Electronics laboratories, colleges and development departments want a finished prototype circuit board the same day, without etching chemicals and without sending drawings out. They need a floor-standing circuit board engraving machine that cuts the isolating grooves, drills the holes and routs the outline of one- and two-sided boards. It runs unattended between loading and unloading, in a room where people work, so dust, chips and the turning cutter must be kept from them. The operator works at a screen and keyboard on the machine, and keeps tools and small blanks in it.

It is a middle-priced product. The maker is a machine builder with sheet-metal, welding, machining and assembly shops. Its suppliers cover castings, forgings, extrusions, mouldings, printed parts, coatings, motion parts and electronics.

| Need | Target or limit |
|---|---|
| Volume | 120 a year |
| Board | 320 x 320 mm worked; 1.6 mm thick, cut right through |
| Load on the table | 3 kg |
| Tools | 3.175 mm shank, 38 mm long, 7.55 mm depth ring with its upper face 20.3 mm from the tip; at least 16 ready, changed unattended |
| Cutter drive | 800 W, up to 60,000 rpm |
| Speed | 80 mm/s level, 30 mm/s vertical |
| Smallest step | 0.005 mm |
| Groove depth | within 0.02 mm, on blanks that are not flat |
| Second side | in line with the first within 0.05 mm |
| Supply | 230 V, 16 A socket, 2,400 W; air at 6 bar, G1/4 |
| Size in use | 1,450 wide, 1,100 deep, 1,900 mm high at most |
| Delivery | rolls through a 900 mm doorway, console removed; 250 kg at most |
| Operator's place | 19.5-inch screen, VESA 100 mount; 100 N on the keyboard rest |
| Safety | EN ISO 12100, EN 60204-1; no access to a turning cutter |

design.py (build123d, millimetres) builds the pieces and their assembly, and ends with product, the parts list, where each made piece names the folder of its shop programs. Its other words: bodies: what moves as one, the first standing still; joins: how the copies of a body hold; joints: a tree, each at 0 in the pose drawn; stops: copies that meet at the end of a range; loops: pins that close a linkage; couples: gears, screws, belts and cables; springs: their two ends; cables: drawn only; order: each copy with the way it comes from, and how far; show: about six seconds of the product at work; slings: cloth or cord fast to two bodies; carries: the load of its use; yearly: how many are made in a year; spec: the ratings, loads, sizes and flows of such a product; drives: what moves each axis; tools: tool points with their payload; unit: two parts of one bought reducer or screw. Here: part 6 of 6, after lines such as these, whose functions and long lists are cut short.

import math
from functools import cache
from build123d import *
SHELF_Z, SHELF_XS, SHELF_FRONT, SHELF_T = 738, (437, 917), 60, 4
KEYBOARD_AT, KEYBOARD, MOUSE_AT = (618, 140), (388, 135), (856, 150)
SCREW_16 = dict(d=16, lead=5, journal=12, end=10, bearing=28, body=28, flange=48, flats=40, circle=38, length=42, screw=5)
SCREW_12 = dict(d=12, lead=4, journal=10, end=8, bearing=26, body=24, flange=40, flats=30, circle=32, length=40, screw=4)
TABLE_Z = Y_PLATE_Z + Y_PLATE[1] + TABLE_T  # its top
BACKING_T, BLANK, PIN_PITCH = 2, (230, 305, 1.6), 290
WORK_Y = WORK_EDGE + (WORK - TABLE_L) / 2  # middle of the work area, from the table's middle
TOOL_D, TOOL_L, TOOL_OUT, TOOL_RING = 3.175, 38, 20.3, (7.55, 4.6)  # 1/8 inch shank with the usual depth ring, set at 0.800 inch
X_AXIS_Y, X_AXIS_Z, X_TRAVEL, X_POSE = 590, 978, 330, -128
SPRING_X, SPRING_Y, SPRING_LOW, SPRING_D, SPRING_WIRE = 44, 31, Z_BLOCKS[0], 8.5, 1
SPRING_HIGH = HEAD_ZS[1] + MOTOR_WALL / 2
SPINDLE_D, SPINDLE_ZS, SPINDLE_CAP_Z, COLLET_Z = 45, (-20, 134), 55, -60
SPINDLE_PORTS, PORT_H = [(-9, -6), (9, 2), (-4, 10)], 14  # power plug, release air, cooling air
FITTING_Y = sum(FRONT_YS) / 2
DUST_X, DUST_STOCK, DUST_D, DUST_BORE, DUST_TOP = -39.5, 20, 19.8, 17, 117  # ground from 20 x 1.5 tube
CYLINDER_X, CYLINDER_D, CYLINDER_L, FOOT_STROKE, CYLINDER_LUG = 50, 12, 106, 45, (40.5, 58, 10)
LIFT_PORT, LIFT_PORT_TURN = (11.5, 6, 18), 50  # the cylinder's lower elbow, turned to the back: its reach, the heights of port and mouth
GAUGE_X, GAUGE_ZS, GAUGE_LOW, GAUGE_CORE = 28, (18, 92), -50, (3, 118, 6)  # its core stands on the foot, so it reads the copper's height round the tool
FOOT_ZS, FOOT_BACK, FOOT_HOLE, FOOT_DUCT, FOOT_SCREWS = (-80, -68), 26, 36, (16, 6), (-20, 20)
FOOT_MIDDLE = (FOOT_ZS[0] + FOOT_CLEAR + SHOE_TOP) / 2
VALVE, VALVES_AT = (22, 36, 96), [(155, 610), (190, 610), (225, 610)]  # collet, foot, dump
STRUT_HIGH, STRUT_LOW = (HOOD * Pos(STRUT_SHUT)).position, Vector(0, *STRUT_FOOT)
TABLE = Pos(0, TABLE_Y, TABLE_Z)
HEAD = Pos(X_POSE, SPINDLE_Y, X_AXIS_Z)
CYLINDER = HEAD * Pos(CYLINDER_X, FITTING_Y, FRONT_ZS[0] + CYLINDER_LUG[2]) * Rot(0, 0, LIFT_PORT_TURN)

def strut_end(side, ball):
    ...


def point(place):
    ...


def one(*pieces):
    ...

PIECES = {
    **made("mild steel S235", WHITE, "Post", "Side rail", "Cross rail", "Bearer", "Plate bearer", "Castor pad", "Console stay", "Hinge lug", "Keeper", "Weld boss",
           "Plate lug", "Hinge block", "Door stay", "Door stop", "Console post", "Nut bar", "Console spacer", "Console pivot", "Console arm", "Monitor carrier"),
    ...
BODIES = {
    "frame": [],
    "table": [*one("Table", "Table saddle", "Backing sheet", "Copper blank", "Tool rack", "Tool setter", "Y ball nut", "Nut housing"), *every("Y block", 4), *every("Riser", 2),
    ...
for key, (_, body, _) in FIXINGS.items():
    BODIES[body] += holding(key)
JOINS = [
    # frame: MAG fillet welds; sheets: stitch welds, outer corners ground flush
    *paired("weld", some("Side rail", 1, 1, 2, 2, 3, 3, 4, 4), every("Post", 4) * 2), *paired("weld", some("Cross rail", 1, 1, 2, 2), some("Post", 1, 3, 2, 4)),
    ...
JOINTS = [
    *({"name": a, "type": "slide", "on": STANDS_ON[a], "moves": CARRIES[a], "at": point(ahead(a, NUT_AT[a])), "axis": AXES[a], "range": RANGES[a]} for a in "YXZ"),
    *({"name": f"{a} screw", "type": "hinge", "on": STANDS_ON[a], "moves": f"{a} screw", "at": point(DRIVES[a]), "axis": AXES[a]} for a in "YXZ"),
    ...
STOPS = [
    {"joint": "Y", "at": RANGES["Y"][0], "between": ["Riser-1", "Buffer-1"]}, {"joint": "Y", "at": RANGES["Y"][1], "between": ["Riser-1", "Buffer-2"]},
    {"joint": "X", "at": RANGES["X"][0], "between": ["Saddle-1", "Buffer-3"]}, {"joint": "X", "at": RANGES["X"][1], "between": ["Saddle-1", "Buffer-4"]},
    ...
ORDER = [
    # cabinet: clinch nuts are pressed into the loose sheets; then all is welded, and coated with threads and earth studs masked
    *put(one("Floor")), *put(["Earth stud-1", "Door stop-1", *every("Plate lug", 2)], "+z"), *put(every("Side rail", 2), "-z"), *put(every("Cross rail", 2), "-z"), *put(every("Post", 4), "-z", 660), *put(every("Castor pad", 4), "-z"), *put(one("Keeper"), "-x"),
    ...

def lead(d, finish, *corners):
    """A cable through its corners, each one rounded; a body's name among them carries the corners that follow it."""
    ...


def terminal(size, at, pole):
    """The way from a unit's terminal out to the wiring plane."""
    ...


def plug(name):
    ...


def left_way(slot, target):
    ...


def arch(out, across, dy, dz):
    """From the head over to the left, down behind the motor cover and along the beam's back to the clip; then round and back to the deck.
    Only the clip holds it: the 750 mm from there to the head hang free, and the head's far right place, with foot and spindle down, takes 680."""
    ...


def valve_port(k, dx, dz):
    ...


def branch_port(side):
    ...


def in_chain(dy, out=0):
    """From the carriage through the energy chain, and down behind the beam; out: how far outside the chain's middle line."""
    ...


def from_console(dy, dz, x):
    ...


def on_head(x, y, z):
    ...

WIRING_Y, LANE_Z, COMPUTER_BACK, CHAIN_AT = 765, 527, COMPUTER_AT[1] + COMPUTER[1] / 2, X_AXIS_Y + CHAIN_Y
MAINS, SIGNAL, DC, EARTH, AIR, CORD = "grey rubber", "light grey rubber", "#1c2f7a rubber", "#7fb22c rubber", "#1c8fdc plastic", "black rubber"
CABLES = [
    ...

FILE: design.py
    lead(6, CORD, "carriage", on_head(GAUGE_X, FITTING_Y, GAUGE_ZS[1] + 29), on_head(GAUGE_X - 4, FITTING_Y, 150), *arch(26, 3, 11, 10), *left_way(10, plug("height"))),
    lead(4, CORD, "carriage", on_head(CYLINDER_X, FITTING_Y, 63), on_head(CYLINDER_X, FITTING_Y, 92), on_head(66, 20, 92), on_head(66, 110, 100), on_head(-14, 125, 122), *in_chain(0.5),
         *left_way(14, terminal(VALVE, VALVES_AT[1], 0.5))),  # air that lowers the foot
    lead(4, "#d5d9da plastic", "carriage", *(point(CYLINDER * Pos(LIFT_PORT[0], 0, z)) for z in (LIFT_PORT[2], 120)), on_head(63, 20, 82),
         on_head(66, 108, 94), on_head(-14, 121, 118), *in_chain(-3.5), *left_way(12, terminal(VALVE, VALVES_AT[1], 0))),  # air that lifts it
    lead(6, AIR, "slide", on_head(*SPINDLE_PORTS[2], SPINDLE_ZS[1] + PORT_H), "carriage", on_head(-6, 10, 170), *arch(16, 17, 15, 3),
         *left_way(11, branch_port(1))),  # air that cools the spindle and keeps dust out of its nose
    lead(6, AIR, *branch_port(-1), (VALVES_AT[2][0], WIRING_Y + 20, VALVES_AT[2][1] - 10), valve_port(2, 0, -10)[0]),
    *(lead(6, AIR, *valve_port(2, 0, dz), *valve_port(k, 0, dz)[::-1]) for k, dz in ((0, 30), (1, 15))),
    # console
    lead(6, CORD, (712, 248, 882), (706, 246, 846), (590, 214, 756), (545, 218, 752), (500, 330, 748), *from_console(4, -4, -10)),
    lead(3, CORD, (470, KEYBOARD_AT[1] + KEYBOARD[1] / 2, SHELF_Z + 10), (470, 330, SHELF_Z + 8), *from_console(-5, -5, 0)),
    lead(3, CORD, (MOUSE_AT[0] - 31, MOUSE_AT[1] + 45, SHELF_Z + 8), (780, 301, SHELF_Z + 3), (520, 301, SHELF_Z + 3), (490, 335, SHELF_Z + 2), *from_console(5, 5, 10)),
]

CUT_Z = TABLE_Z + BACKING_T + BLANK[2] - (X_AXIS_Z + COLLET_Z - TOOL_OUT)  # Z with the tool's tip on the copper
FOOT_DOWN = TABLE_Z + BACKING_T + BLANK[2] - (X_AXIS_Z + FOOT_ZS[0])  # the foot on the copper
product = {
    "name": "Circuit board engraving machine",
    "yearly": 120,
    "pieces": PIECES,
    "bodies": BODIES,
    "joins": JOINS,
    "joints": JOINTS,
    "stops": STOPS,
    "loops": [{"between": [f"{name} strut rod", "frame"], "at": point(strut_end(side, STRUT_LOW)), "axis": [1, 0, 0]} for name, side in (("left", -1), ("right", 1))],
    "couples": [{"follows": f"{a} screw", "drive": a, "ratio": -360 / size["lead"], "between": one(f"{a} ball screw", f"{a} ball nut"), "unit": True}
                for a, size in (("Y", SCREW_16), ("X", SCREW_16), ("Z", SCREW_12))],
    "springs": [{"copy": "Balance spring-1", "from": ["carriage", point(HEAD * Pos(SPRING_X, SPRING_Y, SPRING_HIGH))], "to": ["slide", point(HEAD * Pos(SPRING_X, SPRING_Y, SPRING_LOW))]}],
    "slings": [["Front bellows-1", "frame", "table"], ["Rear bellows-1", "frame", "table"]],
    "drives": [  # thrust: a third of the holding torque at speed, half at the peak, through the lead at 90 %
        {"joint": "Y", "by": ["Motor-1", "Motor shaft-1"], "rated": 700, "peak": 1070, "speed": 80},
        {"joint": "X", "by": ["Motor-2", "Motor shaft-2"], "rated": 700, "peak": 1070, "speed": 80},
        {"joint": "Z", "by": ["Z motor-1", "Z motor shaft-1"], "rated": 560, "peak": 840, "speed": 30},
        {"joint": "spindle", "by": ["Spindle-1", "Spindle shaft-1"], "rated": 0.13, "peak": 0.2, "speed": 360000},
        {"joint": "foot", "by": ["Foot cylinder-1", "Foot rod-1"], "rated": 28, "peak": 40, "speed": 100},  # lifting, at 6 bar; it presses with 47 N
    ],
    "tools": [{"on": "Table-1", "at": point(TABLE * Pos(0, WORK_Y, 0)), "payload_kg": 3},
              {"on": "Spindle-1", "at": point(HEAD * Pos(0, 0, COLLET_Z - TOOL_OUT)), "payload_kg": 0.01}],
    "cables": CABLES,
    "order": ORDER,
    "show": [
        {"move": {"X": 50, "Y": 70}, "seconds": 0.9, "steady": True},
        {"move": {"Z": CUT_Z, "foot": FOOT_DOWN, "spindle": 2880}, "seconds": 1.4, "steady": True},
        {"move": {"X": 128, "spindle": 5040}, "seconds": 1, "steady": True},
        {"move": {"Y": 148, "spindle": 7200}, "seconds": 1, "steady": True},
        {"move": {"X": 50, "Y": 70, "spindle": 9360}, "seconds": 1, "steady": True},
        {"move": {"Z": 0, "foot": 0, "spindle": 12240}, "seconds": 1.4, "steady": True},
        {"move": {"X": 0, "Y": 0}, "seconds": 0.9, "steady": True},
    ],
    "carries": [{"on": ["Table-1"], "newtons": 30}, {"on": ["Keyboard shelf-1"], "newtons": 100}],
    "spec": {"grams": 190000,
             "volts": 230, "watts": 2400, "mates": [["Monitor carrier-1", "VESA 100"]],
             "flows": [{"of": "air", "in": on_head(-FOOT_HOLE / 2 - 2, 0, FOOT_MIDDLE), "out": on_head(DUST_X, FITTING_Y, DUST_TOP - 5), "bore": FOOT_DUCT[1] - 1}]},  # the dust's way
}
